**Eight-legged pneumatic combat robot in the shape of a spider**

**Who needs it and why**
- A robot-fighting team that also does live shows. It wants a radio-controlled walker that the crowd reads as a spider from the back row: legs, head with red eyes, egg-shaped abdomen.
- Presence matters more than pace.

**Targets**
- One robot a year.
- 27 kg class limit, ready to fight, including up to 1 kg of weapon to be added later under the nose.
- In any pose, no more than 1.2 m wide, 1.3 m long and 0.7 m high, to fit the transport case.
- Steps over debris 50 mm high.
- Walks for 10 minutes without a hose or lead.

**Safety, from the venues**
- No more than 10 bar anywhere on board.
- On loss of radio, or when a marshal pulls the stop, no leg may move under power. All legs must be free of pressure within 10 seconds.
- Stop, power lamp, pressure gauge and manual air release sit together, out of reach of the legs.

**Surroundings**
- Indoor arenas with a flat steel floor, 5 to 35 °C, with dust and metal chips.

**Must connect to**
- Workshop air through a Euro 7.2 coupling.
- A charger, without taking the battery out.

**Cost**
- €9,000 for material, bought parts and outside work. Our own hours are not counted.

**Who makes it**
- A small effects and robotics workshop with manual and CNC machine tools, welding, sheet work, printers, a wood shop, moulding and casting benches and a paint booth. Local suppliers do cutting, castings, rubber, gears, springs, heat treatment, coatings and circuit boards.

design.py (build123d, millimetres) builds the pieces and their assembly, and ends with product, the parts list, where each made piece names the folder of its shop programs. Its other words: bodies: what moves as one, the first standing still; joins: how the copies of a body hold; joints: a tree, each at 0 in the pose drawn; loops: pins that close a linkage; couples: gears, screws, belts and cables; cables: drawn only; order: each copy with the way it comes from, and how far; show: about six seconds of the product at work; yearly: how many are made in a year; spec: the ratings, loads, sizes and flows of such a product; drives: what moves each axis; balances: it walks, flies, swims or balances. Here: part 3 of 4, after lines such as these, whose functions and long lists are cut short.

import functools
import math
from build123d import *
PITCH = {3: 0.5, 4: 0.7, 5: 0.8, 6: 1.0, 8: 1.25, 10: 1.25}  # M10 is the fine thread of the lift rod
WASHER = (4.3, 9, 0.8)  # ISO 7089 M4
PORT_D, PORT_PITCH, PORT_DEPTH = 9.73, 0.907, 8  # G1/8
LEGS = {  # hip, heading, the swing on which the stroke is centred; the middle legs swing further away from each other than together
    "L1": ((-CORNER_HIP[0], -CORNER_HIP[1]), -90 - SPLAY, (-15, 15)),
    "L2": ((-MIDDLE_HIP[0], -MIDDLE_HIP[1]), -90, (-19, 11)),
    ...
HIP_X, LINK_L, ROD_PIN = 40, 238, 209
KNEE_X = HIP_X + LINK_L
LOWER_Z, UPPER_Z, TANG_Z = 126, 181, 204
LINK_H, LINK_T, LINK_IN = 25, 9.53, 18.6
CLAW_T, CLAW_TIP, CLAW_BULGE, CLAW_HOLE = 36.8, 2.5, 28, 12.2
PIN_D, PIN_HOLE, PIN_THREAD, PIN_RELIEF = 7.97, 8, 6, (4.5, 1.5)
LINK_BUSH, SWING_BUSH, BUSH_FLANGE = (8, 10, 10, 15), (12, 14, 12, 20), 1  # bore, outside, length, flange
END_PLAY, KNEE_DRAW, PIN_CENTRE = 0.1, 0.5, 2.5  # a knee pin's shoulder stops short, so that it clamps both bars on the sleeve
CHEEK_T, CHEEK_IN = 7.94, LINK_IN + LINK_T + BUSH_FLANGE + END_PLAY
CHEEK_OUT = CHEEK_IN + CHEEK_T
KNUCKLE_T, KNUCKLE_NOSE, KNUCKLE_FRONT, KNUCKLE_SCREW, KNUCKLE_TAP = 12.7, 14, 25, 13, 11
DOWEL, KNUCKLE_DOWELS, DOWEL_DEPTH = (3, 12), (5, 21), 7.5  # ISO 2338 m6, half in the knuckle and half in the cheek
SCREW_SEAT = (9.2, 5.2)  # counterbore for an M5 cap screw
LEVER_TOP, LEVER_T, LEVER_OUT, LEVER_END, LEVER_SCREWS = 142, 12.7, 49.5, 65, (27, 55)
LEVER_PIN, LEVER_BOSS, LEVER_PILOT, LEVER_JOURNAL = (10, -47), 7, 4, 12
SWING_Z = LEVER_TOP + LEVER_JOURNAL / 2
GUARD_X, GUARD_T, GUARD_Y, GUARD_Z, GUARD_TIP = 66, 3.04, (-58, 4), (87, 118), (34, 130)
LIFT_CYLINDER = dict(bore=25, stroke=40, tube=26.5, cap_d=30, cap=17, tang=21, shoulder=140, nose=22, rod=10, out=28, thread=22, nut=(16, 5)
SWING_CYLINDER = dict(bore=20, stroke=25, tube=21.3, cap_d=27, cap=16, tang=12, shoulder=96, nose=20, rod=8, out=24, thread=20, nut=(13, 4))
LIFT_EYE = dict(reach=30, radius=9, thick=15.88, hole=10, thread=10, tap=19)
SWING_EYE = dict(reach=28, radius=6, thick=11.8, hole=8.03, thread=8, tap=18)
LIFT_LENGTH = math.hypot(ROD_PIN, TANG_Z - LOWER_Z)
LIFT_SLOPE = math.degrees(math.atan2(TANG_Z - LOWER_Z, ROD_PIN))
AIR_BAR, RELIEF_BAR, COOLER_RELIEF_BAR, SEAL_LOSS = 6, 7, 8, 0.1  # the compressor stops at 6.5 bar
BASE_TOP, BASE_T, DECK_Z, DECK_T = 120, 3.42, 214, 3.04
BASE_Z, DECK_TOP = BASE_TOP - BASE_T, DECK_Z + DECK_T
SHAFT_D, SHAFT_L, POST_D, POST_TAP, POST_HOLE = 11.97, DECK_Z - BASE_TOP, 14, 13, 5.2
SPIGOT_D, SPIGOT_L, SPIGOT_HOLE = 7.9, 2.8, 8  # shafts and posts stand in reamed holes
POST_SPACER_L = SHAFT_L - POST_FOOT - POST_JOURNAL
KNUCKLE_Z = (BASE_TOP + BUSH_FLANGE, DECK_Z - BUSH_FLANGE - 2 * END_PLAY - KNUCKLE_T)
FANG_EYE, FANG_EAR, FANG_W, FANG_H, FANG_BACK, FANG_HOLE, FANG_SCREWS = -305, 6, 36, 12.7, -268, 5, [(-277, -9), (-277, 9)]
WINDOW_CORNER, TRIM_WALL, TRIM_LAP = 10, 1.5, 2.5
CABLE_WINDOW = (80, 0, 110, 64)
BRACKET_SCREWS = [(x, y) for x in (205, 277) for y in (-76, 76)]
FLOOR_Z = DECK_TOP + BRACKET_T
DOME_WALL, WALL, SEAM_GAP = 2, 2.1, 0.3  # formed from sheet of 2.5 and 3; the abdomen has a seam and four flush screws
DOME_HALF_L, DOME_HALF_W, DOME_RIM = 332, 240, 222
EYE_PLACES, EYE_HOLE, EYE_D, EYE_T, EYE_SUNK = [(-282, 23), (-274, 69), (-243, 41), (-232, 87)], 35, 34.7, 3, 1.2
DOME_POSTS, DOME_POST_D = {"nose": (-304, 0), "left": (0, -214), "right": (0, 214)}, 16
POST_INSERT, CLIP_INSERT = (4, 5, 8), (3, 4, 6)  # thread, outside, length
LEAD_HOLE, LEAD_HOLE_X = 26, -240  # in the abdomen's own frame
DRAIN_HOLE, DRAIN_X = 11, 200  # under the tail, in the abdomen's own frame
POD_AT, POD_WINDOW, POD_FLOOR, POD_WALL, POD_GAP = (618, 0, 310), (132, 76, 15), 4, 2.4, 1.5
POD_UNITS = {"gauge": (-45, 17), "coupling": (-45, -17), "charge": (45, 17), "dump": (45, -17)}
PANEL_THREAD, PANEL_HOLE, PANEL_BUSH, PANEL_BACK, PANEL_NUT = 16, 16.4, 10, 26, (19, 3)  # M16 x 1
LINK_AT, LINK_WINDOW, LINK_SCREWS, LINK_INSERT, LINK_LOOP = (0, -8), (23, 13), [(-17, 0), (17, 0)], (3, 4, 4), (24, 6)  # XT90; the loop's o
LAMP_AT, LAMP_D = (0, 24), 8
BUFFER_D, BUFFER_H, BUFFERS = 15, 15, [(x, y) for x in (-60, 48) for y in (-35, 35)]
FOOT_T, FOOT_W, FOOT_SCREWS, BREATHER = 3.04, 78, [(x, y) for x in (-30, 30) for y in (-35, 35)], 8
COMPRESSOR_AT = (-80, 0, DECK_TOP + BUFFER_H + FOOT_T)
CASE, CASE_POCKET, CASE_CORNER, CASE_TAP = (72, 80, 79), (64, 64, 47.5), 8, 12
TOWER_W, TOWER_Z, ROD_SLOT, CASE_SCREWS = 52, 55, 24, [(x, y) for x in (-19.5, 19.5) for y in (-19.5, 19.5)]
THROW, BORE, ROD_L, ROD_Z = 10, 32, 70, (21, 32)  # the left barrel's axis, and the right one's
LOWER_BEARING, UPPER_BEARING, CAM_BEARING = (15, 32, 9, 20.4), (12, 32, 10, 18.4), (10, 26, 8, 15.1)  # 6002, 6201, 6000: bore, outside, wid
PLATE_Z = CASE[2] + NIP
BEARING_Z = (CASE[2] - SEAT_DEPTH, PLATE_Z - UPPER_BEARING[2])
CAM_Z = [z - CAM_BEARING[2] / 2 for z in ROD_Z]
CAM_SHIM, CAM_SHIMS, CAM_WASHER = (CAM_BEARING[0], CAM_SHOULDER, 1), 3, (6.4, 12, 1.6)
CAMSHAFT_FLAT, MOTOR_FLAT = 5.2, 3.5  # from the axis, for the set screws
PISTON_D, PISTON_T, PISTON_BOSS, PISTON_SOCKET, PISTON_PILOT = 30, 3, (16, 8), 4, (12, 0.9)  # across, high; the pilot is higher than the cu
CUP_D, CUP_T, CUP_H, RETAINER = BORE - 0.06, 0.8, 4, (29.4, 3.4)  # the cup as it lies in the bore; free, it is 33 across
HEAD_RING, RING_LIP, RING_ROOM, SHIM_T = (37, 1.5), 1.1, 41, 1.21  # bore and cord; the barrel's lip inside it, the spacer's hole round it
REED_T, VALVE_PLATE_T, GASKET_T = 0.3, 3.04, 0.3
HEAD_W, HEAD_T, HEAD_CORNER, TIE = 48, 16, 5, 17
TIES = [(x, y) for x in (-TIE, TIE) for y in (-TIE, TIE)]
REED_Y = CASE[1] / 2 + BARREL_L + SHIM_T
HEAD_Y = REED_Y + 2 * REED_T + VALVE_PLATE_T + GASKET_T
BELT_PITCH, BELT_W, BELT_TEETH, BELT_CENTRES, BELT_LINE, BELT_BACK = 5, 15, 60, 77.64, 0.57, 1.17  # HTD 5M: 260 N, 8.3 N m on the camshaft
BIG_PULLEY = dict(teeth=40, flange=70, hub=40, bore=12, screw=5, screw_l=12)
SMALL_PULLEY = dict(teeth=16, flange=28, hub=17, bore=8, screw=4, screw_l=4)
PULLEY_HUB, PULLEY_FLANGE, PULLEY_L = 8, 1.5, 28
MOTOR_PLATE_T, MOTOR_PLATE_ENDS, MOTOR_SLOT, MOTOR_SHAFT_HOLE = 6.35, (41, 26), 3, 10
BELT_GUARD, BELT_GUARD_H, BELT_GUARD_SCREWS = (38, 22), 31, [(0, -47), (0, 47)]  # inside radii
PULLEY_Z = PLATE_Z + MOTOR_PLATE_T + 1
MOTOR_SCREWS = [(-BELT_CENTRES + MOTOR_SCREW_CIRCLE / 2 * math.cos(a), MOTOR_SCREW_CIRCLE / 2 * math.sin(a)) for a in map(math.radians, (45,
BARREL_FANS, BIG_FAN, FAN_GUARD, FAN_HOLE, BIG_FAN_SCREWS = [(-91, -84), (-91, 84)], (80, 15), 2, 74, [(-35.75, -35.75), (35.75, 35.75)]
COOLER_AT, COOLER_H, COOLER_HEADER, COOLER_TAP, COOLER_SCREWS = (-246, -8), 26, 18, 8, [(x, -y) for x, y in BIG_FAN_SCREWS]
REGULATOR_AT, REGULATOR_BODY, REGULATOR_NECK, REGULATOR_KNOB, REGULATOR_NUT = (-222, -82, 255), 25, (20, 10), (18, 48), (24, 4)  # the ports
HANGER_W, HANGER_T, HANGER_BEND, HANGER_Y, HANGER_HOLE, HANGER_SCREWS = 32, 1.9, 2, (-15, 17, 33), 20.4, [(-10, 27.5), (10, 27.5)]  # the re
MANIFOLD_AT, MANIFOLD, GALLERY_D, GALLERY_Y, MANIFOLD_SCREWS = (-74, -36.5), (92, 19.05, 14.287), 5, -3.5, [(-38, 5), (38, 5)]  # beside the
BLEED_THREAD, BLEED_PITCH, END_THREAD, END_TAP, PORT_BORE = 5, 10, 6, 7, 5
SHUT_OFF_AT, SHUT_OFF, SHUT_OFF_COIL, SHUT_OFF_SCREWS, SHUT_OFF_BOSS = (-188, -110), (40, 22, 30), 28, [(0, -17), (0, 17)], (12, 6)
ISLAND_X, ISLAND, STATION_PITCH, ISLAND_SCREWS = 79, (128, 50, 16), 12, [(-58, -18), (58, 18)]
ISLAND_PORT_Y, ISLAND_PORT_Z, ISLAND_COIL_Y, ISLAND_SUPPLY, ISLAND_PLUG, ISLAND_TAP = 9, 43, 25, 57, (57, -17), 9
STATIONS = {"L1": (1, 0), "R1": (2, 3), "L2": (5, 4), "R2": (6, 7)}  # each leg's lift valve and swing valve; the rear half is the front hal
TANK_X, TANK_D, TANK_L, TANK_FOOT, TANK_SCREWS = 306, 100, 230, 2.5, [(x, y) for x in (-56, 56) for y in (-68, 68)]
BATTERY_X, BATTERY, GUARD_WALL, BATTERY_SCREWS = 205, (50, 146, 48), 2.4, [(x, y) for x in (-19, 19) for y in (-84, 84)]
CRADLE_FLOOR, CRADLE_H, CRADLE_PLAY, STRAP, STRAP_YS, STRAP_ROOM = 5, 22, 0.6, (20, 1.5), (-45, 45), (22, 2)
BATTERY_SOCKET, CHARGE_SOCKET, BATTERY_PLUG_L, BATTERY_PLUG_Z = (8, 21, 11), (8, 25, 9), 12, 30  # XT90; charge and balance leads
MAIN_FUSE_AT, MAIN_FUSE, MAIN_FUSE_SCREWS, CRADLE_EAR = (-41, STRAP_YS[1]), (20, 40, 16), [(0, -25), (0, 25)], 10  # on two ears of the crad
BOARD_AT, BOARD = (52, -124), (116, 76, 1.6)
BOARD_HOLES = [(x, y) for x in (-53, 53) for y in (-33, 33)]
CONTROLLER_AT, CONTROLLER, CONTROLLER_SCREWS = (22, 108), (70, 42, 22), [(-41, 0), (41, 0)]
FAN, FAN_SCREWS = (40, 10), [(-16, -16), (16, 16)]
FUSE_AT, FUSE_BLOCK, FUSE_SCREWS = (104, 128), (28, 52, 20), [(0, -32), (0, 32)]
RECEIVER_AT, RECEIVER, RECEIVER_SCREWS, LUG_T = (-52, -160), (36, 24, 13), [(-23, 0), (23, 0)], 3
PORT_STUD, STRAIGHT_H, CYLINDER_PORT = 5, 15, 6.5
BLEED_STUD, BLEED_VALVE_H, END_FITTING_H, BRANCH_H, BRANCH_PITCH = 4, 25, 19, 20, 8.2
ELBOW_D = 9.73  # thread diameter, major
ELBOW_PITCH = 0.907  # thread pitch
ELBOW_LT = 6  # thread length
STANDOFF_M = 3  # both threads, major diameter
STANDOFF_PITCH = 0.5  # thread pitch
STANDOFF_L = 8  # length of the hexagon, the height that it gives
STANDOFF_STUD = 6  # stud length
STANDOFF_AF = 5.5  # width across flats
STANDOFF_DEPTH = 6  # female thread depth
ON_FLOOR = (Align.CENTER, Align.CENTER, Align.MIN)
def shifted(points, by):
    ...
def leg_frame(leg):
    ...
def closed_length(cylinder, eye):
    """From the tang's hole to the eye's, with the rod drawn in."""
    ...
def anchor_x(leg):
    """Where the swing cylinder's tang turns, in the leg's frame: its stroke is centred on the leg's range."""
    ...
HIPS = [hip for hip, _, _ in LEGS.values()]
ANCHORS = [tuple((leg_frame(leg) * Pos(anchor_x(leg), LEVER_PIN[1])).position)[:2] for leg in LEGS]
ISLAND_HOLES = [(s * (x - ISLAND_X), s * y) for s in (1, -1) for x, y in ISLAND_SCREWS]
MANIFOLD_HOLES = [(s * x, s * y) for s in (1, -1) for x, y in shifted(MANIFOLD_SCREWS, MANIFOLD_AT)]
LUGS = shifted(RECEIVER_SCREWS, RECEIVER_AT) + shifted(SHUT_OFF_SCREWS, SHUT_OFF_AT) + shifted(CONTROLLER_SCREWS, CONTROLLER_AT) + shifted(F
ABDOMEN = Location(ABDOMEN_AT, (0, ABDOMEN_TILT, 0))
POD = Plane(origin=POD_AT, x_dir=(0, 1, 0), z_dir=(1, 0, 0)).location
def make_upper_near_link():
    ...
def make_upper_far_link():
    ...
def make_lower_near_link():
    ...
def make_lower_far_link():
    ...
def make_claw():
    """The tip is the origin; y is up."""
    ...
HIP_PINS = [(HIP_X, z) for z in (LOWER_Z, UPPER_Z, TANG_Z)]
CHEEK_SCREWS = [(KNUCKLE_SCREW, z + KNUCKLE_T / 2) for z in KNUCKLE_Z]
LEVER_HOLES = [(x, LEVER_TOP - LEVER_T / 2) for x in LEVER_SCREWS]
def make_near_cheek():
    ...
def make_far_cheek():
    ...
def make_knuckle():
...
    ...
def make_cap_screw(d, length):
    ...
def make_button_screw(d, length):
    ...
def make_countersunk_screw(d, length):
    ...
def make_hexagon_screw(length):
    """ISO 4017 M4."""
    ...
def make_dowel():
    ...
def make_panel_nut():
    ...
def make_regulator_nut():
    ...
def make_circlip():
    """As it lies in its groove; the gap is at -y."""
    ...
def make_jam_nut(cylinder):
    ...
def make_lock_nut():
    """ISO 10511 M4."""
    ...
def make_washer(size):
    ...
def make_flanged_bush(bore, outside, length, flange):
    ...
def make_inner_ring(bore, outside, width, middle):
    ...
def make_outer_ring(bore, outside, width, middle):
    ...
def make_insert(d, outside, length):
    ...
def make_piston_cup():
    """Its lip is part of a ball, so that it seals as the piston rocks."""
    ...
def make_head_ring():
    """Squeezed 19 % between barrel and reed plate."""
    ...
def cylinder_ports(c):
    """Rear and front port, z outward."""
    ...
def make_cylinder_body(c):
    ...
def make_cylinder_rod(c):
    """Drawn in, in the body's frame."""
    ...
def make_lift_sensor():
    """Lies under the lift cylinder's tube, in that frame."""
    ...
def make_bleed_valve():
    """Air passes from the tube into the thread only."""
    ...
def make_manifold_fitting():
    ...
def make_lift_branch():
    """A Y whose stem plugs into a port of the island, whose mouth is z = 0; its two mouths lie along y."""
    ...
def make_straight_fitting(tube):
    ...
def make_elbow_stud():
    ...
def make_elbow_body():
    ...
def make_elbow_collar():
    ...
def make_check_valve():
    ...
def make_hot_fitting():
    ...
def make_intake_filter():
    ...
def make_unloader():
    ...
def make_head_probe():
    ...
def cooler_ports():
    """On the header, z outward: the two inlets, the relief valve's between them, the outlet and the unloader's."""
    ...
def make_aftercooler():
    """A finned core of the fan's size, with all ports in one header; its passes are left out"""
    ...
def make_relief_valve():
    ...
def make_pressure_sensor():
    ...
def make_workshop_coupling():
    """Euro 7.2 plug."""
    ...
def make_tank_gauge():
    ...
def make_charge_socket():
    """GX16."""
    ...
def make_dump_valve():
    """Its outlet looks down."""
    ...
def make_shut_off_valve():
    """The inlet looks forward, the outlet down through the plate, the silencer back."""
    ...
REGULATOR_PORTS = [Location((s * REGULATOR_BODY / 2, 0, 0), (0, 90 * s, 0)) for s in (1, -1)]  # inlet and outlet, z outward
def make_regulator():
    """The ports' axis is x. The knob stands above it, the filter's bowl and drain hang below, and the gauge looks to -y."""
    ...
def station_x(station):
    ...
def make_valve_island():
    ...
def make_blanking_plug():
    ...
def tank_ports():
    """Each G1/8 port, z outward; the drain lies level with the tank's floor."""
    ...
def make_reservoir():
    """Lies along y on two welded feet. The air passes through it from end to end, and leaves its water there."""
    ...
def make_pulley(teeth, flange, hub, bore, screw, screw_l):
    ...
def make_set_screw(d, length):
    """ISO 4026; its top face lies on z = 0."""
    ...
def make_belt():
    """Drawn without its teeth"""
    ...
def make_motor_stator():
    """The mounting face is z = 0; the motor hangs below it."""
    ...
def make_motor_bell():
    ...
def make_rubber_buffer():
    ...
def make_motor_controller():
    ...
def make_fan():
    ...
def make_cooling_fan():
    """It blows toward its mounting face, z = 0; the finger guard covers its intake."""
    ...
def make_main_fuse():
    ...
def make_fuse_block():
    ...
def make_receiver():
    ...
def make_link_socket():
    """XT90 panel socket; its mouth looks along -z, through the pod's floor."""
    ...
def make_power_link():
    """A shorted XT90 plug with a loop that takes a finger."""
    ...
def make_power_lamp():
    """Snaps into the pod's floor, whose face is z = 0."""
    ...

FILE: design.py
BATTERY_MOUTHS = [Location((-BATTERY[0] / 2 - BATTERY_SOCKET[0], 0, BATTERY_PLUG_Z)), Location((0, BATTERY[1] / 2 + CHARGE_SOCKET[0], BATTERY_PLUG_Z), (0, 0, -90))]  # x runs into each socket


def make_battery():
    with BuildPart() as pack:
        Box(*BATTERY, align=ON_FLOOR)
        fillet(pack.edges().filter_by(Axis.Y), 3)
        for mouth, (deep, wide, high) in zip(BATTERY_MOUTHS, (BATTERY_SOCKET, CHARGE_SOCKET)):
            with Locations(mouth * Pos(deep / 2, 0, 0)):
                Box(deep, wide, high)
                Box(deep, wide - 3, high - 3, mode=Mode.SUBTRACT)
    return pack.part


def make_battery_plug(deep, wide, high):
    """The socket's mouth is x = 0."""
    with BuildPart() as plug:
        Box(BATTERY_PLUG_L, wide, high, align=(Align.MAX, Align.CENTER, Align.CENTER))
        Box(2 * deep - 1, wide - 2.95, high - 2.95)  # tight in its socket
    return plug.part


def make_battery_strap():
    """Closed round the pack and the cradle's floor, in the cradle's frame."""
    wide, high = BATTERY[0] + CRADLE_PLAY, BATTERY[2] + CRADLE_FLOOR - STRAP_ROOM[1]
    with BuildPart() as strap:
        with BuildSketch(Plane.XZ):
            with Locations((0, STRAP_ROOM[1] + high / 2)):
                RectangleRounded(wide + 2 * STRAP[1], high + 2 * STRAP[1], STRAP[1] + 0.3)
                RectangleRounded(wide, high, 0.3, mode=Mode.SUBTRACT)
        extrude(amount=STRAP[0] / 2, both=True)
    return strap.part


def make_standoff():
    up, down = (Align.CENTER, Align.CENTER, Align.MIN), (Align.CENTER, Align.CENTER, Align.MAX)
    with BuildPart() as standoff:
        Cylinder(0.59 * STANDOFF_AF, STANDOFF_L, align=up)
        chamfer(standoff.edges().filter_by(GeomType.CIRCLE), 0.08 * STANDOFF_AF)  # turned ends, which cut the hexagon's corners
        with BuildSketch():
            RegularPolygon(STANDOFF_AF / 2, 6, major_radius=False, rotation=30)
        extrude(amount=STANDOFF_L, mode=Mode.INTERSECT)
        with Locations((0, 0, STANDOFF_L)):
            Cylinder(STANDOFF_M / 2, STANDOFF_DEPTH, align=down, mode=Mode.SUBTRACT)  # female thread, at its major diameter
        Cylinder(STANDOFF_M / 2 - 0.65 * STANDOFF_PITCH, 1.5 * STANDOFF_PITCH, align=down)  # undercut
        with Locations((0, 0, -1.5 * STANDOFF_PITCH)):
            Cylinder(STANDOFF_M / 2, STANDOFF_STUD - 1.5 * STANDOFF_PITCH, align=down)  # stud
        chamfer(standoff.edges().group_by(Axis.Z)[0], 0.6 * STANDOFF_PITCH)
    return standoff.part


def make_edge_trim(long, wide):
    """A rubber U on the edge of a window; the plate's underside is z = 0."""
    with BuildPart() as trim:
        with BuildSketch(Plane.XY.offset(-TRIM_WALL)):
            RectangleRounded(long + 2 * TRIM_LAP, wide + 2 * TRIM_LAP, WINDOW_CORNER + TRIM_LAP)
            RectangleRounded(long - 2 * TRIM_WALL, wide - 2 * TRIM_WALL, WINDOW_CORNER - TRIM_WALL, mode=Mode.SUBTRACT)
        extrude(amount=DECK_T + 2 * TRIM_WALL)
        with BuildSketch():
            Rectangle(2 * long, 2 * wide)
            RectangleRounded(long, wide, WINDOW_CORNER, mode=Mode.SUBTRACT)
        extrude(amount=DECK_T, mode=Mode.SUBTRACT)
    return trim.part


def make_grommet(hole):
    r, b = hole / 2, hole / 2 - 2.5
    return turned([(b, 1.5), (r + 2.5, 1.5), (r + 2.5, -0.4), (r, -0.4), (r, -WALL - 0.6), (r + 1, -WALL - 0.6), (r - 0.5, -WALL - 3.5), (b, -WALL - 3.5)])


# ---------------------------------------------------------------- Places
def upright(x, y, z):
    """Stands a flat leg piece up: its top looks to the near side."""
    return Location((x, y, z), (90, 0, 0))


def facing_far(x, y, z):
    return Location((x, y, z), (-90, 0, 0))


def flipped(x, y, z):
    return Location((x, y, z), (180, 0, 0))


def standing(points, z):
    return [Pos(x, y, z) for x, y in points]


def hanging(points, z):
    return [flipped(x, y, z) for x, y in points]


def at(piece, *places):
    return [place * piece for place in places]


def on_legs(piece, *places):
    return [leg_frame(leg) * place * piece for leg in LEGS for place in places]


def swing_frame(leg):
    return leg_frame(leg) * upright(anchor_x(leg), LEVER_PIN[1], SWING_Z)


def on_swing_cylinders(piece, *places):
    return [swing_frame(leg) * place * piece for leg in LEGS for place in places]


def jam_nut_place(cylinder, eye):
    return Location((-eye["reach"] - cylinder["nut"][1], 0, 0), (0, 90, 0)) * Rot(0, 0, 30)


LINK_OUT = LINK_IN + LINK_T
LIFT_FRAME = Location((HIP_X, 0, TANG_Z), (0, LIFT_SLOPE, 0))
LIFT_EYE_FRAME = LIFT_FRAME * upright(LIFT_LENGTH, 0, 0)
LIFT_OUT = LIFT_LENGTH - closed_length(LIFT_CYLINDER, LIFT_EYE)
LIFT_PORTS = [LIFT_FRAME * port * Rot(0, 0, turn) for port, turn in zip(cylinder_ports(LIFT_CYLINDER), (0, 180))]
SWING_EYE_FRAME = Pos(*LEVER_PIN, SWING_Z)
SWING_PORTS = [port * Rot(0, 0, -90) for port in cylinder_ports(SWING_CYLINDER)]
ELBOWS = [place for leg in LEGS for place in (leg_frame(leg) * LIFT_PORTS[1], *[swing_frame(leg) * port for port in SWING_PORTS])]
COMPRESSOR = Pos(COMPRESSOR_AT)
SIDES = [COMPRESSOR * Location((0, 0, z), (-90 * s, 0, 0)) for s, z in zip((-1, 1), ROD_Z)]  # z runs out along each barrel
RODS = [COMPRESSOR * Location((THROW, 0, z), s * (90 + math.degrees(math.asin(THROW / ROD_L)))) * Rot(90 - 90 * s, 0, 0) for s, z in zip((-1, 1), ROD_Z)]  # their lips face each other
PISTONS = [rod * Location((ROD_L - CUP_H / 2, 0, 0), (0, 90, 0)) for rod in RODS]
HEADS = [side * Pos(0, 0, HEAD_Y) for side in SIDES]
OUTLETS, INLETS = ([head * port for head in HEADS] for port in HEAD_PORTS)
MOTOR = COMPRESSOR * Pos(-BELT_CENTRES, 0, 0)
PLATE_TOP = PLATE_Z + MOTOR_PLATE_T
COOLER, TANK = Pos(*COOLER_AT, DECK_TOP), Pos(TANK_X, 0, FLOOR_Z + WALL)
COOLING_FANS = hanging(BARREL_FANS, DECK_Z) + [COOLER * Pos(0, 0, COOLER_H)]
REGULATOR, HANGER = Pos(REGULATOR_AT), Pos(*REGULATOR_AT[:2], DECK_TOP)
PORTS = dict(zip(("filter", "regulator"), [REGULATOR * port for port in REGULATOR_PORTS]))
PORTS |= dict(zip(("left head", "right head", "cooler relief", "cooler", "unloader"), [COOLER * port for port in cooler_ports()])) | {name: TANK * port for name, port in tank_ports().items()}
MAIN_PORTS = [PORTS[name] for name in ("filter", "regulator", "cooler", "outlet", "gauge", "coupling", "drain")]
SHUT_OFF_VALVE = Pos(*SHUT_OFF_AT, DECK_TOP)
ISLANDS = [Rot(0, 0, turn) * Pos(-ISLAND_X, 0, BASE_TOP) for turn in (0, 180)]
MANIFOLDS = [Rot(0, 0, turn) * Pos(*MANIFOLD_AT, BASE_TOP) for turn in (0, 180)]
MANIFOLD_ENDS, BLEED_VALVES = ([manifold * port for manifold in MANIFOLDS for port in ports] for ports in (END_PORTS, BLEED_PORTS))
BRANCHES = [island * Pos(station_x(lift), row * ISLAND_PORT_Y, ISLAND_PORT_Z) for island in ISLANDS for lift, _ in STATIONS.values() for row in (-1, 1)]
SHELF_Z, BOARD_Z = FLOOR_Z + WALL, DECK_TOP + STANDOFF_L
CRADLE = Pos(BATTERY_X, 0, SHELF_Z)
FUSE_HOLDER = CRADLE * Pos(*MAIN_FUSE_AT, CRADLE_H)
BATTERY_PLUG, CHARGE_PLUG = (CRADLE * Pos(0, 0, CRADLE_FLOOR) * mouth for mouth in BATTERY_MOUTHS)
PANEL = {name: POD * Pos(x, y, POD_FLOOR) for name, (x, y) in POD_UNITS.items()}
LINK, LAMP = POD * flipped(*LINK_AT, 0), POD * flipped(*LAMP_AT, POD_FLOOR)
EYES = [Pos(0, 0, DOME_RIM) * plane.location * Pos(0, 0, -EYE_SUNK - EYE_T) for plane in eye_planes()]
SEAM = [ABDOMEN * plane.location for plane in CLIP_PLANES]
GROMMET, DRAIN = ABDOMEN * LEAD_PLANE.location, ABDOMEN * DRAIN_PLANE.location


def set_screws(shaft, pulley, flat):
    """One bears on the shaft's flat, the other on its round."""
    z, long = PULLEY_Z + PULLEY_HUB / 2, pulley["screw_l"]
    return at(make_set_screw(pulley["screw"], long), shaft * facing_far(0, flat + long, z), shaft * Location((pulley["bore"] / 2 + long, 0, z), (0, 90, 0)))


def swing_out(leg):
    return LEVER_PIN[0] - anchor_x(leg) - closed_length(SWING_CYLINDER, SWING_EYE)


if __name__ == "__main__":
    straight = make_straight_fitting(4)
    swing_rod = make_cylinder_rod(SWING_CYLINDER)
    assembly = Compound(children=[
        Pos(0, 0, BASE_Z) * make_base_plate(),  # Base plate-1
        Pos(0, 0, DECK_Z) * make_upper_plate(),  # Upper plate-1
        Pos(0, 0, DECK_TOP) * make_tail_bracket(),  # Tail bracket-1
        upright(FANG_EYE, 0, BASE_TOP + FANG_H / 2) * make_fang_bracket(),  # Fang bracket-1
        *at(make_swing_shaft(), *standing(HIPS, BASE_TOP)),  # Swing shaft
        *at(make_anchor_post(), *standing(ANCHORS, BASE_TOP)),  # Anchor post
        *at(make_anchor_spacer(), *standing(ANCHORS, DECK_Z - POST_SPACER_L)),  # Anchor spacer
        *at(make_button_screw(6, 12), *hanging(HIPS + ANCHORS, BASE_Z), *standing(HIPS, DECK_TOP)),  # Chassis screw
        *at(make_button_screw(5, 12), *standing(ANCHORS, DECK_TOP)),  # Anchor screw
        Pos(*CABLE_WINDOW[:2], DECK_Z) * make_edge_trim(*CABLE_WINDOW[2:]),  # Cable trim-1
        *at(make_button_screw(4, 12), *hanging(FANG_SCREWS, BASE_Z)),  # Fang screw
        *at(make_button_screw(5, 8), *hanging(BRACKET_SCREWS, DECK_Z)),  # Bracket screw
        *on_legs(make_near_cheek(), upright(0, -CHEEK_IN, 0)),  # Near cheek
        *on_legs(make_far_cheek(), upright(0, CHEEK_OUT, 0)),  # Far cheek
        *on_legs(make_knuckle(), *[Pos(0, 0, z) for z in KNUCKLE_Z]),  # Knuckle
        *on_legs(make_dowel(), *[face(x, s * (CHEEK_IN - DOWEL[1] / 2), z) for _, z in CHEEK_SCREWS for face, s in ((upright, -1), (facing_far, 1)) for x in KNUCKLE_DOWELS]),  # Dowel
        *on_legs(make_flanged_bush(*SWING_BUSH), flipped(0, 0, KNUCKLE_Z[0]), Pos(0, 0, KNUCKLE_Z[1] + KNUCKLE_T)),  # Swing bush
        *on_legs(make_cap_screw(5, 12), *[face(x, s * (CHEEK_OUT - SCREW_SEAT[1]), z) for face, s in ((upright, -1), (facing_far, 1)) for x, z in CHEEK_SCREWS]),  # Cheek screw
        *on_legs(make_swing_lever(), Pos(0, 0, LEVER_TOP - LEVER_T)),  # Swing lever
        *on_legs(make_countersunk_screw(4, 20), *[upright(x, -LEVER_OUT, z) for x, z in LEVER_HOLES]),  # Lever screw
        *on_legs(make_lever_pin(), Pos(*LEVER_PIN, LEVER_TOP - LEVER_PILOT)),  # Lever pin
        *on_legs(make_hip_pin(), *[upright(x, CHEEK_IN, z) for x, z in HIP_PINS]),  # Hip pin
        *on_legs(make_hip_spacer(), *[upright(HIP_X, HIP_SPACER_L / 2, z) for z in (LOWER_Z, UPPER_Z)]),  # Hip spacer
        *on_legs(make_tang_spacer(), upright(HIP_X, TANG_SPACER_L - CHEEK_IN, TANG_Z), upright(HIP_X, CHEEK_IN, TANG_Z)),  # Tang spacer
        *on_legs(make_upper_near_link(), upright(HIP_X, -LINK_IN, UPPER_Z)),  # Upper near link
        *on_legs(make_upper_far_link(), upright(HIP_X, LINK_OUT, UPPER_Z)),  # Upper far link
        *on_legs(make_lower_near_link(), upright(HIP_X, -LINK_IN, LOWER_Z)),  # Lower near link
        *on_legs(make_lower_far_link(), upright(HIP_X, LINK_OUT, LOWER_Z)),  # Lower far link
        *on_legs(make_flanged_bush(*LINK_BUSH), *[face(HIP_X, s * LINK_OUT, z) for z in (LOWER_Z, UPPER_Z) for face, s in ((upright, -1), (facing_far, 1))]),  # Link bush
        *on_legs(make_knee_pin(), *[upright(KNEE_X, LINK_IN - KNEE_DRAW, z) for z in (LOWER_Z, UPPER_Z)]),  # Knee pin
        *on_legs(make_knee_sleeve(), *[upright(KNEE_X, LINK_IN, z) for z in (LOWER_Z, UPPER_Z)]),  # Knee sleeve
        *on_legs(make_rod_pin(), upright(HIP_X + ROD_PIN, LINK_IN, LOWER_Z)),  # Rod pin
        *on_legs(make_claw(), upright(KNEE_X, CLAW_T / 2, 0)),  # Claw
        *on_legs(make_hip_guard(), Pos(0, 0, 0)),  # Hip guard
        *on_legs(make_button_screw(4, 10), *hanging(GUARD_HOLES, GUARD_UNDER - GUARD_T)),  # Guard screw
        *on_legs(make_cylinder_body(LIFT_CYLINDER), LIFT_FRAME),  # Lift cylinder
        *on_legs(make_cylinder_rod(LIFT_CYLINDER), LIFT_FRAME * Pos(LIFT_OUT, 0, 0)),  # Lift rod
        *on_legs(make_jam_nut(LIFT_CYLINDER), LIFT_EYE_FRAME * jam_nut_place(LIFT_CYLINDER, LIFT_EYE)),  # Lift nut
        *on_legs(make_lift_eye(), LIFT_EYE_FRAME),  # Lift eye
        *on_legs(make_eye_bush(), *[LIFT_EYE_FRAME * Rot(turn, 0, 0) * Pos(0, 0, LIFT_EYE["thick"] / 2) for turn in (0, 180)]),  # Eye bush
        *on_legs(straight, LIFT_PORTS[0]),  # Lift fitting
        *on_legs(make_lift_sensor(), LIFT_FRAME),  # Lift sensor
        *on_swing_cylinders(make_cylinder_body(SWING_CYLINDER), Pos(0, 0, 0)),  # Swing cylinder
        *[swing_frame(leg) * Pos(swing_out(leg), 0, 0) * swing_rod for leg in LEGS],  # Swing rod
        *on_legs(make_jam_nut(SWING_CYLINDER), SWING_EYE_FRAME * jam_nut_place(SWING_CYLINDER, SWING_EYE)),  # Swing nut
        *on_legs(make_swing_eye(), SWING_EYE_FRAME),  # Swing eye
        *at(make_elbow_stud(), *ELBOWS),  # Elbow stud
        *at(make_elbow_body(), *ELBOWS),  # Elbow body
        *at(make_elbow_collar(), *ELBOWS),  # Elbow collar
        Pos(0, 0, DOME_RIM) * make_head_dome(),  # Head dome-1
        *at(make_eye(), *EYES),  # Eye
        Pos(*DOME_POSTS["nose"], DECK_TOP) * make_nose_post(),  # Nose post-1
        Pos(*DOME_POSTS["left"], DECK_TOP) * make_left_post(),  # Left post-1
        Pos(*DOME_POSTS["right"], DECK_TOP) * make_right_post(),  # Right post-1
        ABDOMEN * make_abdomen_top(),  # Abdomen top-1
        ABDOMEN * make_abdomen_belly(),  # Abdomen belly-1
        *at(make_end_clip(), ABDOMEN, ABDOMEN * Rot(0, 0, 180)),  # End clip
        *at(make_side_clip(), ABDOMEN, ABDOMEN * Rot(0, 0, 180)),  # Side clip
        *at(make_insert(*POST_INSERT), *hanging(DOME_POSTS.values(), DECK_TOP)),  # Post insert
        *at(make_button_screw(4, 10), *hanging(DOME_POSTS.values(), DECK_Z)),  # Dome screw
        *at(make_insert(*CLIP_INSERT), *[place * Pos(0, 0, -WALL - 0.2) for place in SEAM]),  # Clip insert
        *at(make_countersunk_screw(3, 8), *SEAM),  # Seam screw
        GROMMET * make_grommet(LEAD_HOLE),  # Grommet-1
        DRAIN * make_grommet(DRAIN_HOLE),  # Drain grommet-1
        COMPRESSOR * make_crankcase(),  # Crankcase-1
        COMPRESSOR * Pos(0, 0, -FOOT_T) * make_foot_plate(),  # Foot plate-1
        COMPRESSOR * Pos(0, 0, PLATE_Z) * make_motor_plate(),  # Motor plate-1
        COMPRESSOR * make_camshaft(),  # Camshaft-1
        COMPRESSOR * Pos(0, 0, BEARING_Z[0]) * make_inner_ring(*LOWER_BEARING),  # Lower inner ring-1
        COMPRESSOR * Pos(0, 0, BEARING_Z[0]) * make_outer_ring(*LOWER_BEARING),  # Lower outer ring-1
        COMPRESSOR * Pos(0, 0, BEARING_Z[1]) * make_inner_ring(*UPPER_BEARING),  # Upper inner ring-1
        COMPRESSOR * Pos(0, 0, BEARING_Z[1]) * make_outer_ring(*UPPER_BEARING),  # Upper outer ring-1
        COMPRESSOR * Pos(0, 0, BEARING_Z[0] + LOWER_BEARING[2]) * make_bearing_spacer(),  # Bearing spacer-1
        *at(make_inner_ring(*CAM_BEARING), *[COMPRESSOR * Pos(THROW, 0, z) for z in CAM_Z]),  # Cam inner ring
        *at(make_outer_ring(*CAM_BEARING), *[COMPRESSOR * Pos(THROW, 0, z) for z in CAM_Z]),  # Cam outer ring
        *at(make_washer(CAM_SHIM), *[COMPRESSOR * flipped(THROW, 0, CAM_Z[1] - k * CAM_SHIM[2]) for k in range(CAM_SHIMS)]),  # Cam shim
        COMPRESSOR * flipped(THROW, 0, CAM_Z[0]) * make_washer(CAM_WASHER),  # Cam washer-1
        COMPRESSOR * flipped(THROW, 0, CAM_Z[0] - CAM_WASHER[2]) * make_button_screw(6, 10),  # Cam screw-1
        *at(make_connecting_rod(), *RODS),  # Connecting rod
        *at(make_circlip(), *[rod * Pos(0, 0, ROD_FACE) for rod in RODS]),  # Rod circlip
        *at(make_piston(), *PISTONS),  # Piston
        *at(make_piston_cup(), *PISTONS),  # Piston cup
        *at(make_cup_retainer(), *[piston * Pos(0, 0, PISTON_PILOT[1]) for piston in PISTONS]),  # Cup retainer
        *at(make_countersunk_screw(4, 20), *[piston * Pos(0, 0, PISTON_PILOT[1] + RETAINER[1]) for piston in PISTONS]),  # Piston screw
        *at(make_barrel(), *[side * Pos(0, 0, CASE[1] / 2) for side in SIDES]),  # Barrel
        *at(make_head_spacer(), *[side * Pos(0, 0, REED_Y - SHIM_T) for side in SIDES]),  # Head spacer
        *at(make_head_ring(), *[side * Pos(0, 0, REED_Y - SHIM_T / 2) for side in SIDES]),  # Head ring
        *at(make_reed_plate(), *[side * Location((0, 0, z), turn) for side in SIDES for z, turn in ((REED_Y, 0), (HEAD_Y - GASKET_T - REED_T, 180))]),  # Reed plate
        *at(make_valve_plate(), *[side * Pos(0, 0, REED_Y + REED_T) for side in SIDES]),  # Valve plate
        *at(make_head_gasket(), *[head * Pos(0, 0, -GASKET_T) for head in HEADS]),  # Head gasket
        *at(make_cylinder_head(), *HEADS),  # Cylinder head
        *at(make_cap_screw(4, 70), *[head * place for head in HEADS for place in standing(TIES, HEAD_T)]),  # Tie screw
        *at(make_hot_fitting(), *OUTLETS, PORTS["left head"], PORTS["right head"]),  # Hot fitting
        *at(make_intake_filter(), *INLETS),  # Intake filter
        HEADS[0] * PROBE_SEAT * make_head_probe(),  # Head probe-1
        *at(make_countersunk_screw(5, 16), *[COMPRESSOR * place for place in standing(CASE_SCREWS, PLATE_TOP)]),  # Case screw
        *at(make_button_screw(4, 12), *[COMPRESSOR * place for place in hanging(FOOT_SCREWS, -FOOT_T)]),  # Foot screw
        MOTOR * Pos(0, 0, PLATE_Z) * make_motor_stator(),  # Motor stator-1
        MOTOR * Pos(0, 0, PLATE_Z) * make_motor_bell(),  # Motor bell-1
        *at(make_washer(WASHER), *[COMPRESSOR * place for place in standing(MOTOR_SCREWS, PLATE_TOP)]),  # Motor washer
        *at(make_hexagon_screw(12), *[COMPRESSOR * place for place in standing(MOTOR_SCREWS, PLATE_TOP + WASHER[2])]),  # Motor screw
        COMPRESSOR * Pos(0, 0, PULLEY_Z) * make_pulley(**BIG_PULLEY),  # Big pulley-1
        MOTOR * Pos(0, 0, PULLEY_Z) * make_pulley(**SMALL_PULLEY),  # Small pulley-1
        *set_screws(COMPRESSOR, BIG_PULLEY, CAMSHAFT_FLAT),  # Big set screw
        *set_screws(MOTOR, SMALL_PULLEY, MOTOR_FLAT),  # Small set screw
        COMPRESSOR * Pos(0, 0, PULLEY_Z + (PULLEY_HUB + PULLEY_L) / 2) * make_belt(),  # Belt-1
        COMPRESSOR * Pos(0, 0, PLATE_TOP) * make_belt_guard(),  # Belt guard-1
        *at(make_button_screw(4, 8), *[COMPRESSOR * place for place in standing(BELT_GUARD_SCREWS, PLATE_TOP + 3)]),  # Belt guard screw
        *at(make_rubber_buffer(), *standing(shifted(BUFFERS, COMPRESSOR_AT), DECK_TOP)),  # Rubber buffer
        *at(make_lock_nut(), *hanging(shifted(BUFFERS, COMPRESSOR_AT), DECK_Z)),  # Buffer nut
        *at(make_washer(WASHER), *[COMPRESSOR * place for place in standing(BUFFERS, 0)]),  # Buffer washer
        *at(make_button_screw(4, 8), *[COMPRESSOR * place for place in standing(BUFFERS, WASHER[2])]),  # Buffer screw
        COOLER * make_aftercooler(),  # Aftercooler-1
        *at(make_button_screw(4, 10), *hanging(shifted(COOLER_SCREWS, COOLER_AT), DECK_Z)),  # Cooler screw
        PORTS["unloader"] * make_unloader(),  # Unloader-1
        PORTS["cooler relief"] * make_relief_valve(),  # Cooler relief valve-1

        *at(make_cooling_fan(), *COOLING_FANS),  # Cooling fan
        *at(make_button_screw(3, 20), *[fan * place for fan in COOLING_FANS for place in standing(BIG_FAN_SCREWS, BIG_FAN[1] + FAN_GUARD)]),  # Cooling fan screw
        *at(make_manifold(), *MANIFOLDS),  # Manifold
        *at(make_button_screw(4, 12), *hanging(MANIFOLD_HOLES, BASE_Z)),  # Manifold screw
        *at(make_manifold_fitting(), *MANIFOLD_ENDS),  # Manifold fitting
        *at(make_bleed_valve(), *BLEED_VALVES),  # Bleed valve
        *at(make_lift_branch(), *BRANCHES),  # Lift branch
        *at(make_straight_fitting(6), *MAIN_PORTS),  # Main fitting
        PORTS["sensor"] * make_pressure_sensor(),  # Pressure sensor-1
        PORTS["relief"] * make_relief_valve(),  # Relief valve-1
        REGULATOR * make_regulator(),  # Regulator-1
        HANGER * make_regulator_bracket(),  # Regulator bracket-1
        HANGER * Pos(0, 0, HANGER_H + HANGER_T) * make_regulator_nut(),  # Regulator nut-1
        SHUT_OFF_VALVE * make_shut_off_valve(),  # Shut-off valve-1
        *at(make_valve_island(), *ISLANDS),  # Valve island
        MANIFOLD_ENDS[0] * Pos(0, 0, END_FITTING_H) * make_blanking_plug(),  # Blanking plug-1
        *at(make_button_screw(4, 10), *hanging(ISLAND_HOLES, BASE_Z)),  # Island screw
        TANK * make_reservoir(),  # Reservoir-1
        PORTS["inlet"] * make_check_valve(),  # Check valve-1
        *at(make_button_screw(5, 10), *standing(shifted(TANK_SCREWS, (TANK_X, 0)), SHELF_Z + TANK_FOOT)),  # Reservoir screw
        CRADLE * make_battery_cradle(),  # Battery cradle-1
        *at(make_button_screw(4, 12), *standing(shifted(BATTERY_SCREWS, (BATTERY_X, 0)), SHELF_Z + CRADLE_FLOOR)),  # Battery screw
        *at(make_insert(*LINK_INSERT), *[FUSE_HOLDER * place for place in standing(MAIN_FUSE_SCREWS, 0)]),  # Cradle insert
        FUSE_HOLDER * make_main_fuse(),  # Main fuse-1
        CRADLE * Pos(0, 0, CRADLE_FLOOR) * make_battery(),  # Battery-1
        *at(make_battery_strap(), *[CRADLE * Pos(0, y, 0) for y in STRAP_YS]),  # Battery strap
        BATTERY_PLUG * make_battery_plug(*BATTERY_SOCKET),  # Battery plug-1
        CHARGE_PLUG * make_battery_plug(*CHARGE_SOCKET),  # Charge plug-1
        POD * make_service_pod(),  # Service pod-1
        PANEL["gauge"] * make_tank_gauge(),  # Tank gauge-1
        PANEL["coupling"] * make_workshop_coupling(),  # Workshop coupling-1
        PANEL["charge"] * make_charge_socket(),  # Charge socket-1
        PANEL["dump"] * make_dump_valve(),  # Dump valve-1
        *at(make_panel_nut(), *[place * flipped(0, 0, -POD_FLOOR) for place in PANEL.values()]),  # Panel nut
        *at(make_insert(*LINK_INSERT), *[LINK * place for place in standing(LINK_SCREWS, 0)]),  # Link insert
        Pos(*BOARD_AT, BOARD_Z) * make_control_board(),  # Control board-1
        *at(make_standoff(), *standing(shifted(BOARD_HOLES, BOARD_AT), DECK_TOP)),  # Standoff
        Pos(*RECEIVER_AT, DECK_TOP) * make_receiver(),  # Receiver-1
        LINK * make_link_socket(),  # Link socket-1
        LINK * make_power_link(),  # Power link-1
        *at(make_button_screw(3, 6), *standing(shifted(BOARD_HOLES, BOARD_AT), BOARD_Z + BOARD[2]), *standing(LUGS, DECK_TOP + LUG_T), *[LINK * place for place in standing(LINK_SCREWS, LUG_T)]),  # Small screw
        *at(make_button_screw(3, 6), *[HANGER * place for place in standing(HANGER_SCREWS, HANGER_T)]),  # Regulator screw
        *at(make_button_screw(3, 6), *[FUSE_HOLDER * place for place in standing(MAIN_FUSE_SCREWS, LUG_T)]),  # Fuse screw
        Pos(*CONTROLLER_AT, DECK_TOP) * make_motor_controller(),  # Motor controller-1
        Pos(*FUSE_AT, DECK_TOP) * make_fuse_block(),  # Fuse block-1
        Pos(*CONTROLLER_AT, DECK_TOP + CONTROLLER[2]) * make_fan(),  # Fan-1
        *at(make_cap_screw(3, 16), *standing(shifted(FAN_SCREWS, CONTROLLER_AT), DECK_TOP + CONTROLLER[2] + FAN[1])),  # Fan screw
        LAMP * make_power_lamp(),  # Power lamp-1
    ])


# ---------------------------------------------------------------- Product
def point(place, *local):
    return list((place * Pos(*local or (0, 0, 0))).position)


def way(place, *local):
    return list((place * Pos(*local)).position - place.position)


def made(name, material, finish, **more):
    return {name: {"folder": name.lower().replace(" ", "_"), "material": material, "finish": finish, **more}}


def bought(name, what, material=None, finish="blackened steel", grams=None, **more):
    return {name: {"bought": what, "finish": finish, **({"material": material, "grams": grams} if material else {}), **more}}


def thread(male, d, start, end, pitch=None):
    return {"male": male, "d": d, "pitch": pitch or PITCH[d], "from": list(start), "to": list(end)}


def port_threads(places, depth):
    return [thread(False, PORT_D, point(place), point(place, 0, 0, -depth), PORT_PITCH) for place in places]


def rod_thread(c):
    start = c["shoulder"] + c["out"]
    return [thread(True, c["rod"], (start, 0, 0), (start + c["thread"], 0, 0))]


def through(d, points, thick):
    return [thread(False, d, (x, y, 0), (x, y, thick)) for x, y in points]


def both_ends(above, top):
    return [thread(False, 6, (0, 0, -SPIGOT_L), (0, 0, POST_TAP - SPIGOT_L)), thread(False, above, (0, 0, top), (0, 0, top - POST_TAP))]


def set_screw_threads(pulley):
    return [thread(False, pulley["screw"], *[(x * across / 2, y * across / 2, PULLEY_HUB / 2) for across in (pulley["bore"], pulley["hub"])]) for x, y in ((0, 1), (1, 0))]


def stud(start, end):
    return [thread(True, 6, (0, 0, start), (0, 0, end))]


ALLOY, BLACK, GLOSS, STUD = "aluminium 6061-T6", "black anodised", "black paint", [thread(True, PORT_D, (0, 0, 0), (0, 0, -PORT_STUD), PORT_PITCH)]
PANEL_BUSH_THREAD = [thread(True, PANEL_THREAD, (0, 0, 0), (0, 0, -PANEL_BUSH), 1)]
LIFT_NAME = "round air cylinder 25 x 40, double-acting, cushioned, magnetic piston, rear tang, 295 N at 6 bar"
SWING_NAME = "round air cylinder 20 x 25, double-acting, ISO 6432, 188 N at 6 bar"
ELBOW_NAME = "push-in elbow G1/8, 4 mm tube, swivelling, 10 bar"
MOTOR_NAME = "brushless outrunner motor 5065, 300 KV, 22 V, 60 A, 1300 W, shaft 8"
PIECES = {
    **made("Base plate", ALLOY, BLACK), **made("Upper plate", ALLOY, BLACK), **made("Tail bracket", ALLOY, BLACK), **made("Fang bracket", ALLOY, BLACK),
    **made("Swing shaft", "steel C45", "blackened steel", threads=both_ends(6, SHAFT_L + SPIGOT_L)),
    **made("Anchor post", "alloy steel 42CrMo4", "blackened steel", threads=both_ends(5, SHAFT_L)), **made("Anchor spacer", "acetal (POM)", "black plastic"),
    **made("Near cheek", ALLOY, BLACK), **made("Far cheek", ALLOY, BLACK, threads=through(6, HIP_PINS, CHEEK_T)), **made("Knuckle", ALLOY, BLACK), **made("Swing lever", ALLOY, BLACK, threads=through(6, [LEVER_PIN], LEVER_T - LEVER_PILOT)),
    **made("Lever pin", "alloy steel 42CrMo4", "blackened steel", threads=stud(-PIN_RELIEF[1], -LEVER_PIN_SIZE[1])),
    **made("Hip pin", "alloy steel 42CrMo4", "blackened steel", threads=stud(-PIN_RELIEF[1], -HIP_PIN[1])),
    **made("Knee pin", "alloy steel 42CrMo4", "blackened steel", threads=stud(-PIN_RELIEF[1], -KNEE_PIN[1])),
    **made("Rod pin", "alloy steel 42CrMo4", "blackened steel", threads=stud(-PIN_RELIEF[1], -ROD_PIN_SIZE[1])), **made("Knee sleeve", ALLOY, BLACK),
    **made("Hip spacer", "acetal (POM)", "black plastic"), **made("Tang spacer", "acetal (POM)", "black plastic"), **made("Eye bush", "acetal (POM)", "black plastic"),
    **made("Upper near link", ALLOY, BLACK), **made("Upper far link", ALLOY, BLACK, threads=through(6, [(LINK_L, 0)], LINK_T)),
    **made("Lower near link", ALLOY, BLACK), **made("Lower far link", ALLOY, BLACK, threads=through(6, [(LINK_L, 0), (ROD_PIN, 0)], LINK_T)),
    **made("Claw", "HDPE", "black plastic"), **made("Hip guard", "aluminium 5052-H32", BLACK), **made("Lift eye", ALLOY, BLACK), **made("Swing eye", "phosphor bronze", "black"),
    **made("Head dome", "ABS", GLOSS), **made("Abdomen top", "ABS", GLOSS), **made("Abdomen belly", "ABS", GLOSS), **made("Eye", "acrylic", "#c8201e plastic"),
    **made("Nose post", "ABS", "black plastic"), **made("Left post", "ABS", "black plastic"), **made("Right post", "ABS", "black plastic"),
    **made("End clip", "ABS", "black plastic"), **made("Side clip", "ABS", "black plastic"), **made("Service pod", "PA12", "black plastic"),
    **made("Battery cradle", "PA12", "black plastic"), **made("Belt guard", "PA12", "black plastic"),
    **made("Crankcase", ALLOY, "aluminium"), **made("Foot plate", ALLOY, "aluminium"), **made("Motor plate", ALLOY, "aluminium"), **made("Cylinder head", ALLOY, "aluminium"),
    **made("Camshaft", "alloy steel 42CrMo4", "steel"), **made("Bearing spacer", ALLOY, "aluminium"), **made("Connecting rod", ALLOY, "aluminium"), **made("Piston", ALLOY, "aluminium"), **made("Cup retainer", ALLOY, "aluminium"),
    **made("Barrel", ALLOY, "grey anodised"), **made("Head spacer", "copper", "copper"), **made("Reed plate", "stainless spring steel 301", "steel"), **made("Valve plate", ALLOY, "grey anodised"), **made("Head gasket", "copper", "copper"),
    **made("Manifold", ALLOY, "aluminium"), **made("Regulator bracket", "aluminium 5052-H32", "aluminium"), **made("Control board", "FR4", "green"),
    **bought("Chassis screw", "ISO7380 M6x12"), **bought("Anchor screw", "ISO7380 M5x12"), **bought("Fang screw", "ISO7380 M4x12"), **bought("Bracket screw", "ISO7380 M5x8"), **bought("Cheek screw", "ISO4762 M5x12"),
    **bought("Lever screw", "ISO10642 M4x20"), **bought("Guard screw", "ISO7380 M4x10"), **bought("Dome screw", "ISO7380 M4x10"), **bought("Seam screw", "ISO10642 M3x8"), **bought("Tie screw", "ISO4762 M4x70"),
    **bought("Case screw", "ISO10642 M5x16"), **bought("Foot screw", "ISO7380 M4x12"), **bought("Motor screw", "ISO4017 M4x12"), **bought("Motor washer", "ISO7089 M4"), **bought("Piston screw", "ISO10642 M4x20"),
    **bought("Cam screw", "ISO7380 M6x10"), **bought("Cam washer", "ISO7089 M6"), **bought("Buffer screw", "ISO7380 M4x8"), **bought("Buffer washer", "ISO7089 M4"), **bought("Buffer nut", "ISO10511 M4"),
    **bought("Manifold screw", "ISO7380 M4x12"), **bought("Island screw", "ISO7380 M4x10"), **bought("Reservoir screw", "ISO7380 M5x10"), **bought("Battery screw", "ISO7380 M4x12"), **bought("Cooler screw", "ISO7380 M4x10"),
    **bought("Small screw", "ISO7380 M3x6"), **bought("Fan screw", "ISO4762 M3x16"), **bought("Cooling fan screw", "ISO7380 M3x20"), **bought("Belt guard screw", "ISO7380 M4x8"), **bought("Dowel", "ISO2338 3x12"),
    **bought("Regulator screw", "ISO7380 M3x6"), **bought("Fuse screw", "ISO7380 M3x6"), **bought("Cradle insert", "INSERT M3x4", finish="brass"),
    **bought("Big set screw", "ISO4026 M5x12"), **bought("Small set screw", "ISO4026 M4x4"), **bought("Lift nut", "ISO4035 M10x1.25"), **bought("Swing nut", "ISO4035 M8"),
    **bought("Post insert", "INSERT M4x8", finish="brass"), **bought("Clip insert", "INSERT M3x6", finish="brass"), **bought("Link insert", "INSERT M3x4", finish="brass"),
    **bought("Panel nut", "thin panel nut M16x1, hexagon 19, 3 thick, brass", "brass", "nickel", 3, threads=[thread(False, PANEL_THREAD, (0, 0, 0), (0, 0, PANEL_NUT[1]), 1)]),
    **bought("Cam shim", "shim ring 10 x 14 x 1, steel, DIN 988", "steel", "steel", 0.6), **bought("Head ring", "O-ring 37 x 1.5, FKM 75", "rubber FKM", "black rubber", 0.39),
    **bought("Rod circlip", "bore circlip DIN 472 26 x 1.2, groove 27.2 x 1.3", "spring steel", "blackened spring steel", 1.6),
    **bought("Piston cup", "piston cup 32 for rocking-piston compressors, filled PTFE, for dry running", "PTFE", "brown plastic", 1.7, flexible=True),
    **bought("Lower inner ring", "BEARING 6002", finish="steel"), **bought("Lower outer ring", "BEARING 6002", finish="steel"),
    **bought("Upper inner ring", "BEARING 6201", finish="steel"), **bought("Upper outer ring", "BEARING 6201", finish="steel"),
    **bought("Cam inner ring", "BEARING 6000", finish="steel"), **bought("Cam outer ring", "BEARING 6000", finish="steel"),
    **bought("Link bush", "flanged plain bush 8 x 10 x 10, flange 15, plastic", "filled pa6 with solid lubricant", "black plastic", 0.55),
    **bought("Swing bush", "flanged plain bush 12 x 14 x 12, flange 20, plastic", "filled pa6 with solid lubricant", "black plastic", 0.94),
    **bought("Lift cylinder", LIFT_NAME, "aluminium", BLACK, 175, threads=port_threads(cylinder_ports(LIFT_CYLINDER), CYLINDER_PORT)),
    **bought("Lift rod", LIFT_NAME, "stainless steel", "blackened steel", 95, threads=rod_thread(LIFT_CYLINDER)),
    **bought("Swing cylinder", SWING_NAME, "stainless steel 304 and aluminium", BLACK, 148, threads=port_threads(cylinder_ports(SWING_CYLINDER), CYLINDER_PORT)),
    **bought("Swing rod", SWING_NAME, "stainless steel", "blackened steel", 55, threads=rod_thread(SWING_CYLINDER)),
    **bought("Lift fitting", "push-in fitting G1/8, 4 mm tube, 10 bar", "brass and pbt", "black plastic", 7, threads=STUD),
    **bought("Elbow stud", ELBOW_NAME, "brass", "black nickel", 9.4, threads=[thread(True, ELBOW_D, (0, 0, 0), (0, 0, -ELBOW_LT), ELBOW_PITCH)]),
    **bought("Elbow body", ELBOW_NAME, "pbt", "black plastic", 2.6), **bought("Elbow collar", ELBOW_NAME, "pom", "black plastic", 0.14),
    **bought("Lift sensor", "magnetic position sensor for air cylinders, 50 mm range, 5 V, analogue output", "pa6", "black plastic", 5),
    **bought("Main fitting", "all-metal push-in fitting G1/8, 6 mm tube, FKM seals, 10 bar, 150 C", "brass", "nickel", 8, threads=STUD),
    **bought("Hot fitting", "compression fitting G1/8 for 6 mm braided PTFE hose, 25 bar, 250 C", "brass", "brass", 14, threads=STUD),
    **bought("Check valve", "check valve G1/8 with 6 mm push-in, FKM seat, 10 bar, 150 C", "brass", "nickel", 20, threads=STUD),
    **bought("Intake filter", "intake filter and silencer G1/8, felt element, 100 l/min", "aluminium and felt", "black plastic", 14, threads=STUD),
    **bought("Head probe", "NTC temperature probe 10 k, M3 stud, 200 C", "brass", "brass", 2, threads=[thread(True, 3, (0, 0, 0), (0, 0, -4))]),
    **bought("Aftercooler", "finned aftercooler for an 80 mm fan, aluminium, five G1/8 ports, 16 bar, 250 C, 3 W/K", "aluminium", "aluminium", 210,
             threads=port_threads(cooler_ports(), PORT_DEPTH - 1) + through(4, COOLER_SCREWS, COOLER_TAP) + [thread(False, 3, (x, y, COOLER_H), (x, y, COOLER_H - COOLER_TAP)) for x, y in BIG_FAN_SCREWS]),
    **bought("Cooling fan", "axial fan 80 x 80 x 15 with finger guard, 24 V, 2 W, 45 m3/h", "pbt", "black plastic", 68),
    **bought("Unloader", "solenoid valve 2/2 G1/8, normally open, with silencer, 24 V DC (19 to 26 V) 3 W, 10 bar", "brass and copper", "black plastic", 75, threads=STUD),
    **bought("Shut-off valve", "solenoid shut-off and exhaust valve 3/2, normally closed, soft start, with exhaust throttle and silencer, 6 mm push-in, 24 V DC (19 to 26 V) 4 W, 10 bar", "aluminium and copper", "grey plastic", 140),
    **bought("Pressure sensor", "pressure transmitter G1/8, 0 to 10 bar, 5 V, 0.5 to 4.5 V out", "stainless steel", "steel", 40, threads=STUD),
    **bought("Relief valve", f"safety relief valve G1/8, set to {RELIEF_BAR} bar, 300 l/min", "brass", "brass", 24, threads=STUD),
    **bought("Cooler relief valve", f"safety relief valve G1/8, set to {COOLER_RELIEF_BAR} bar, 300 l/min, FKM seat, 200 C", "brass", "brass", 24, threads=STUD),
    **bought("Bleed valve", "check valve M5 with 4 mm push-in, flow from tube to thread, soft seat, opens at 0.05 bar, 10 bar", "brass and pbt", "nickel", 4.6, threads=[thread(True, BLEED_THREAD, (0, 0, 0), (0, 0, -BLEED_STUD))]),
    **bought("Lift branch", "push-in Y with a 4 mm stem and two 4 mm mouths, 10 bar", "pbt", "black plastic", 2.6),
    **bought("Manifold fitting", "push-in pneumatic fitting M6, 6 mm tube, straight, 10 bar", "brass", "nickel", 11, threads=stud(0, -PORT_STUD)),
    **bought("Workshop coupling", "bulkhead quick coupling plug Euro 7.2, M16x1, self-sealing, 6 mm push-in", "brass", "nickel", 45, threads=PANEL_BUSH_THREAD),
    **bought("Dump valve", "panel toggle valve 2/2, detented, M16x1, 6 mm push-in, 10 bar", "aluminium and brass", "nickel", 35, threads=PANEL_BUSH_THREAD),
    **bought("Tank gauge", "panel pressure gauge 27 mm, 0 to 10 bar, M16x1, 6 mm push-in", "brass and pc", "nickel", 22, threads=PANEL_BUSH_THREAD),
    **bought("Charge socket", "GX16 panel socket, 8 shrouded poles, 5 A, for charging and balancing", "zinc and pa6", "nickel", 14, threads=PANEL_BUSH_THREAD),
    **bought("Regulator", "miniature filter regulator G1/8, 25 wide, with gauge, backflow valve, 5 um filter, bowl and hand drain, neck M20x1, 0.5 to 7 bar", "aluminium, acetal and pc", "dark grey plastic", 110,
             threads=port_threads(REGULATOR_PORTS, PORT_DEPTH - 1) + [thread(True, REGULATOR_NECK[0], (0, 0, REGULATOR_BODY / 2), (0, 0, REGULATOR_BODY / 2 + REGULATOR_NECK[1]), 1)]),
    **bought("Regulator nut", "thin panel nut M20x1, hexagon 24, 4 thick, aluminium", "aluminium", "aluminium", 2, threads=[thread(False, REGULATOR_NECK[0], (0, 0, 0), (0, 0, REGULATOR_NUT[1]), 1)]),
    **bought("Valve island", "valve island, 8 solenoid valves 5/3 (4 closed centre with soft seals, 4 exhaust centre), exhaust throttles, 4 sensor sockets, 24 V DC (19 to 26 V) 0.6 W a coil, 4 mm push-in, 7 bar",
             "aluminium and pbt", "grey plastic", 580,
             threads=through(4, ISLAND_SCREWS, ISLAND_TAP)),
    **bought("Blanking plug", "push-in blanking plug 6 mm", "pbt", "red plastic", 1),
    **bought("Reservoir", "air reservoir 1.5 l, aluminium, 11 bar, with feet, six G1/8 ports and a drain", "aluminium", "aluminium", 590, threads=port_threads(tank_ports().values(), PORT_DEPTH - 1)),
    **bought("Motor stator", MOTOR_NAME, "aluminium, silicon steel and copper", BLACK, 245, threads=[thread(False, 4, (x + BELT_CENTRES, y, 0), (x + BELT_CENTRES, y, -7)) for x, y in MOTOR_SCREWS]),
    **bought("Motor bell", MOTOR_NAME, "steel and magnets", "grey anodised", 160),
    **bought("Big pulley", "timing pulley HTD 5M, 40 teeth, 15 mm belt, bore 12", "aluminium 6061", "aluminium", 181, threads=set_screw_threads(BIG_PULLEY)),
    **bought("Small pulley", "timing pulley HTD 5M, 16 teeth, 15 mm belt, bore 8", "aluminium 6061", "aluminium", 24, threads=set_screw_threads(SMALL_PULLEY)),
    **bought("Belt", f"timing belt round-tooth {BELT_PITCH} mm, {BELT_W} wide, endless, {BELT_PITCH * BELT_TEETH} long, {BELT_TEETH} teeth", "rubber", "black rubber", 17, flexible=True),
    **bought("Rubber buffer", "rubber buffer mount 15 x 15 M4, stud 10 mm and tapped hole", "zinc steel and bonded NR", "black rubber", 7.6, threads=[thread(True, 4, (0, 0, 0), (0, 0, -10)), thread(False, 4, (0, 0, BUFFER_H), (0, 0, BUFFER_H - 5))]),
    **bought("Battery", "hard-case lithium polymer battery 6S, 22.2 V, 5 Ah, 40 C, with protection board, thermistor, XT90 socket and fused charge port", "lithium polymer", "blue plastic", 760),
    **bought("Battery plug", "XT90 plug, two poles, keyed, 90 A", "pa6 and brass", "yellow plastic", 8),
    **bought("Charge plug", "charge and balance plug, 8 poles, keyed, 5 A", "pa6 and brass", "white plastic", 4),
    **bought("Battery strap", "hook-and-loop battery strap 20 x 300", "polyester webbing", "black rubber", 6, flexible=True),
    **bought("Motor controller", "brushless speed controller 6S, 60 A, with heat sink, stops on loss of signal", "aluminium", "#b02020 paint", 110, threads=[thread(False, 3, (x, y, CONTROLLER[2]), (x, y, CONTROLLER[2] - 8)) for x, y in FAN_SCREWS]),
    **bought("Fan", "axial fan 40 x 40 x 10, 24 V, 1.2 W, 11 m3/h", "pbt", "black plastic", 17),
    **bought("Main fuse", "capped fuse holder for 6 mm2 leads with a 40 A maxi blade fuse, 32 V, breaks 1000 A", "pa6 and copper", "black plastic", 28),
    **bought("Fuse block", "fuse block with plus and minus bars for 60 A and a 3 A blade fuse, 32 V", "pa6 and copper", "black plastic", 45),
    **bought("Receiver", "radio receiver 2.4 GHz, 5 V, serial output, with failsafe", "abs", "dark grey plastic", 15),
    **bought("Link socket", "XT90 panel socket, 90 A, as main switch", "pa6 and brass", "yellow plastic", 12),
    **bought("Power link", "removable power link, shorted XT90 plug, 90 A", "pa6 and brass", "yellow plastic", 19),
    **bought("Power lamp", "LED panel lamp 8 mm, snap-in, 24 V, 0.3 W", "pc", "green plastic", 3),
    **bought("Standoff", "male-female hexagon standoff M3 x 8 + 6, 5.5 across flats, brass", "brass", "brass", 1.78, threads=[thread(True, 3, (0, 0, -0.75), (0, 0, -STANDOFF_STUD)), thread(False, 3, (0, 0, STANDOFF_L), (0, 0, STANDOFF_L - STANDOFF_DEPTH))]),
    **bought("Grommet", "rubber grommet for a 26 mm hole, bore 21", "rubber EPDM", "black rubber", 2.4),
    **bought("Drain grommet", "rubber grommet for an 11 mm hole, bore 6", "rubber EPDM", "black rubber", 0.8),
    **bought("Cable trim", "rubber edge trim for 3 mm sheet, cut to 330 mm", "rubber EPDM", "black rubber", 6.5),
}

PER_LEG = {"Knuckle": 2, "Swing bush": 2, "Dowel": 8, "Cheek screw": 4, "Lever screw": 2, "Hip pin": 3, "Hip spacer": 2, "Tang spacer": 2, "Link bush": 4, "Knee pin": 2, "Knee sleeve": 2, "Guard screw": 2, "Eye bush": 2,
           "Elbow stud": 3, "Elbow body": 3, "Elbow collar": 3}
X, Y, Z, BACK, LEFT, UP, DOWN = (1, 0, 0), (0, 1, 0), (0, 0, 1), (-1, 0, 0), (0, -1, 0), [0, 0, 1], [0, 0, -1]


def numbered(name, *numbers):
    return [f"{name}-{n}" for n in numbers]


def of(leg, name, *which):
    """The leg's copies of a piece: all of them, or those counted from 0."""
    count = PER_LEG.get(name, 1)
    return numbered(name, *[list(LEGS).index(leg) * count + k + 1 for k in which or range(count)])


def all_of(leg, *names):
    return [copy for name in names for copy in of(leg, name)]


def elbows(leg, *which):
    return [copy for part in ("stud", "body", "collar") for copy in of(leg, f"Elbow {part}", *which)]


def put(copies, direction=None, travel=30, **more):
    return {"put": [copies] if isinstance(copies, str) else copies, **({"from": list(direction), "travel": travel} if direction else {}), **more}


def group(name, steps, direction, travel):
    return [{"group": name, "steps": steps}, put(f"@{name}", direction, travel)]


def force(cylinder, pulling=False):
    return math.pi / 4 * (cylinder["bore"] ** 2 - pulling * cylinder["rod"] ** 2) * AIR_BAR / 10
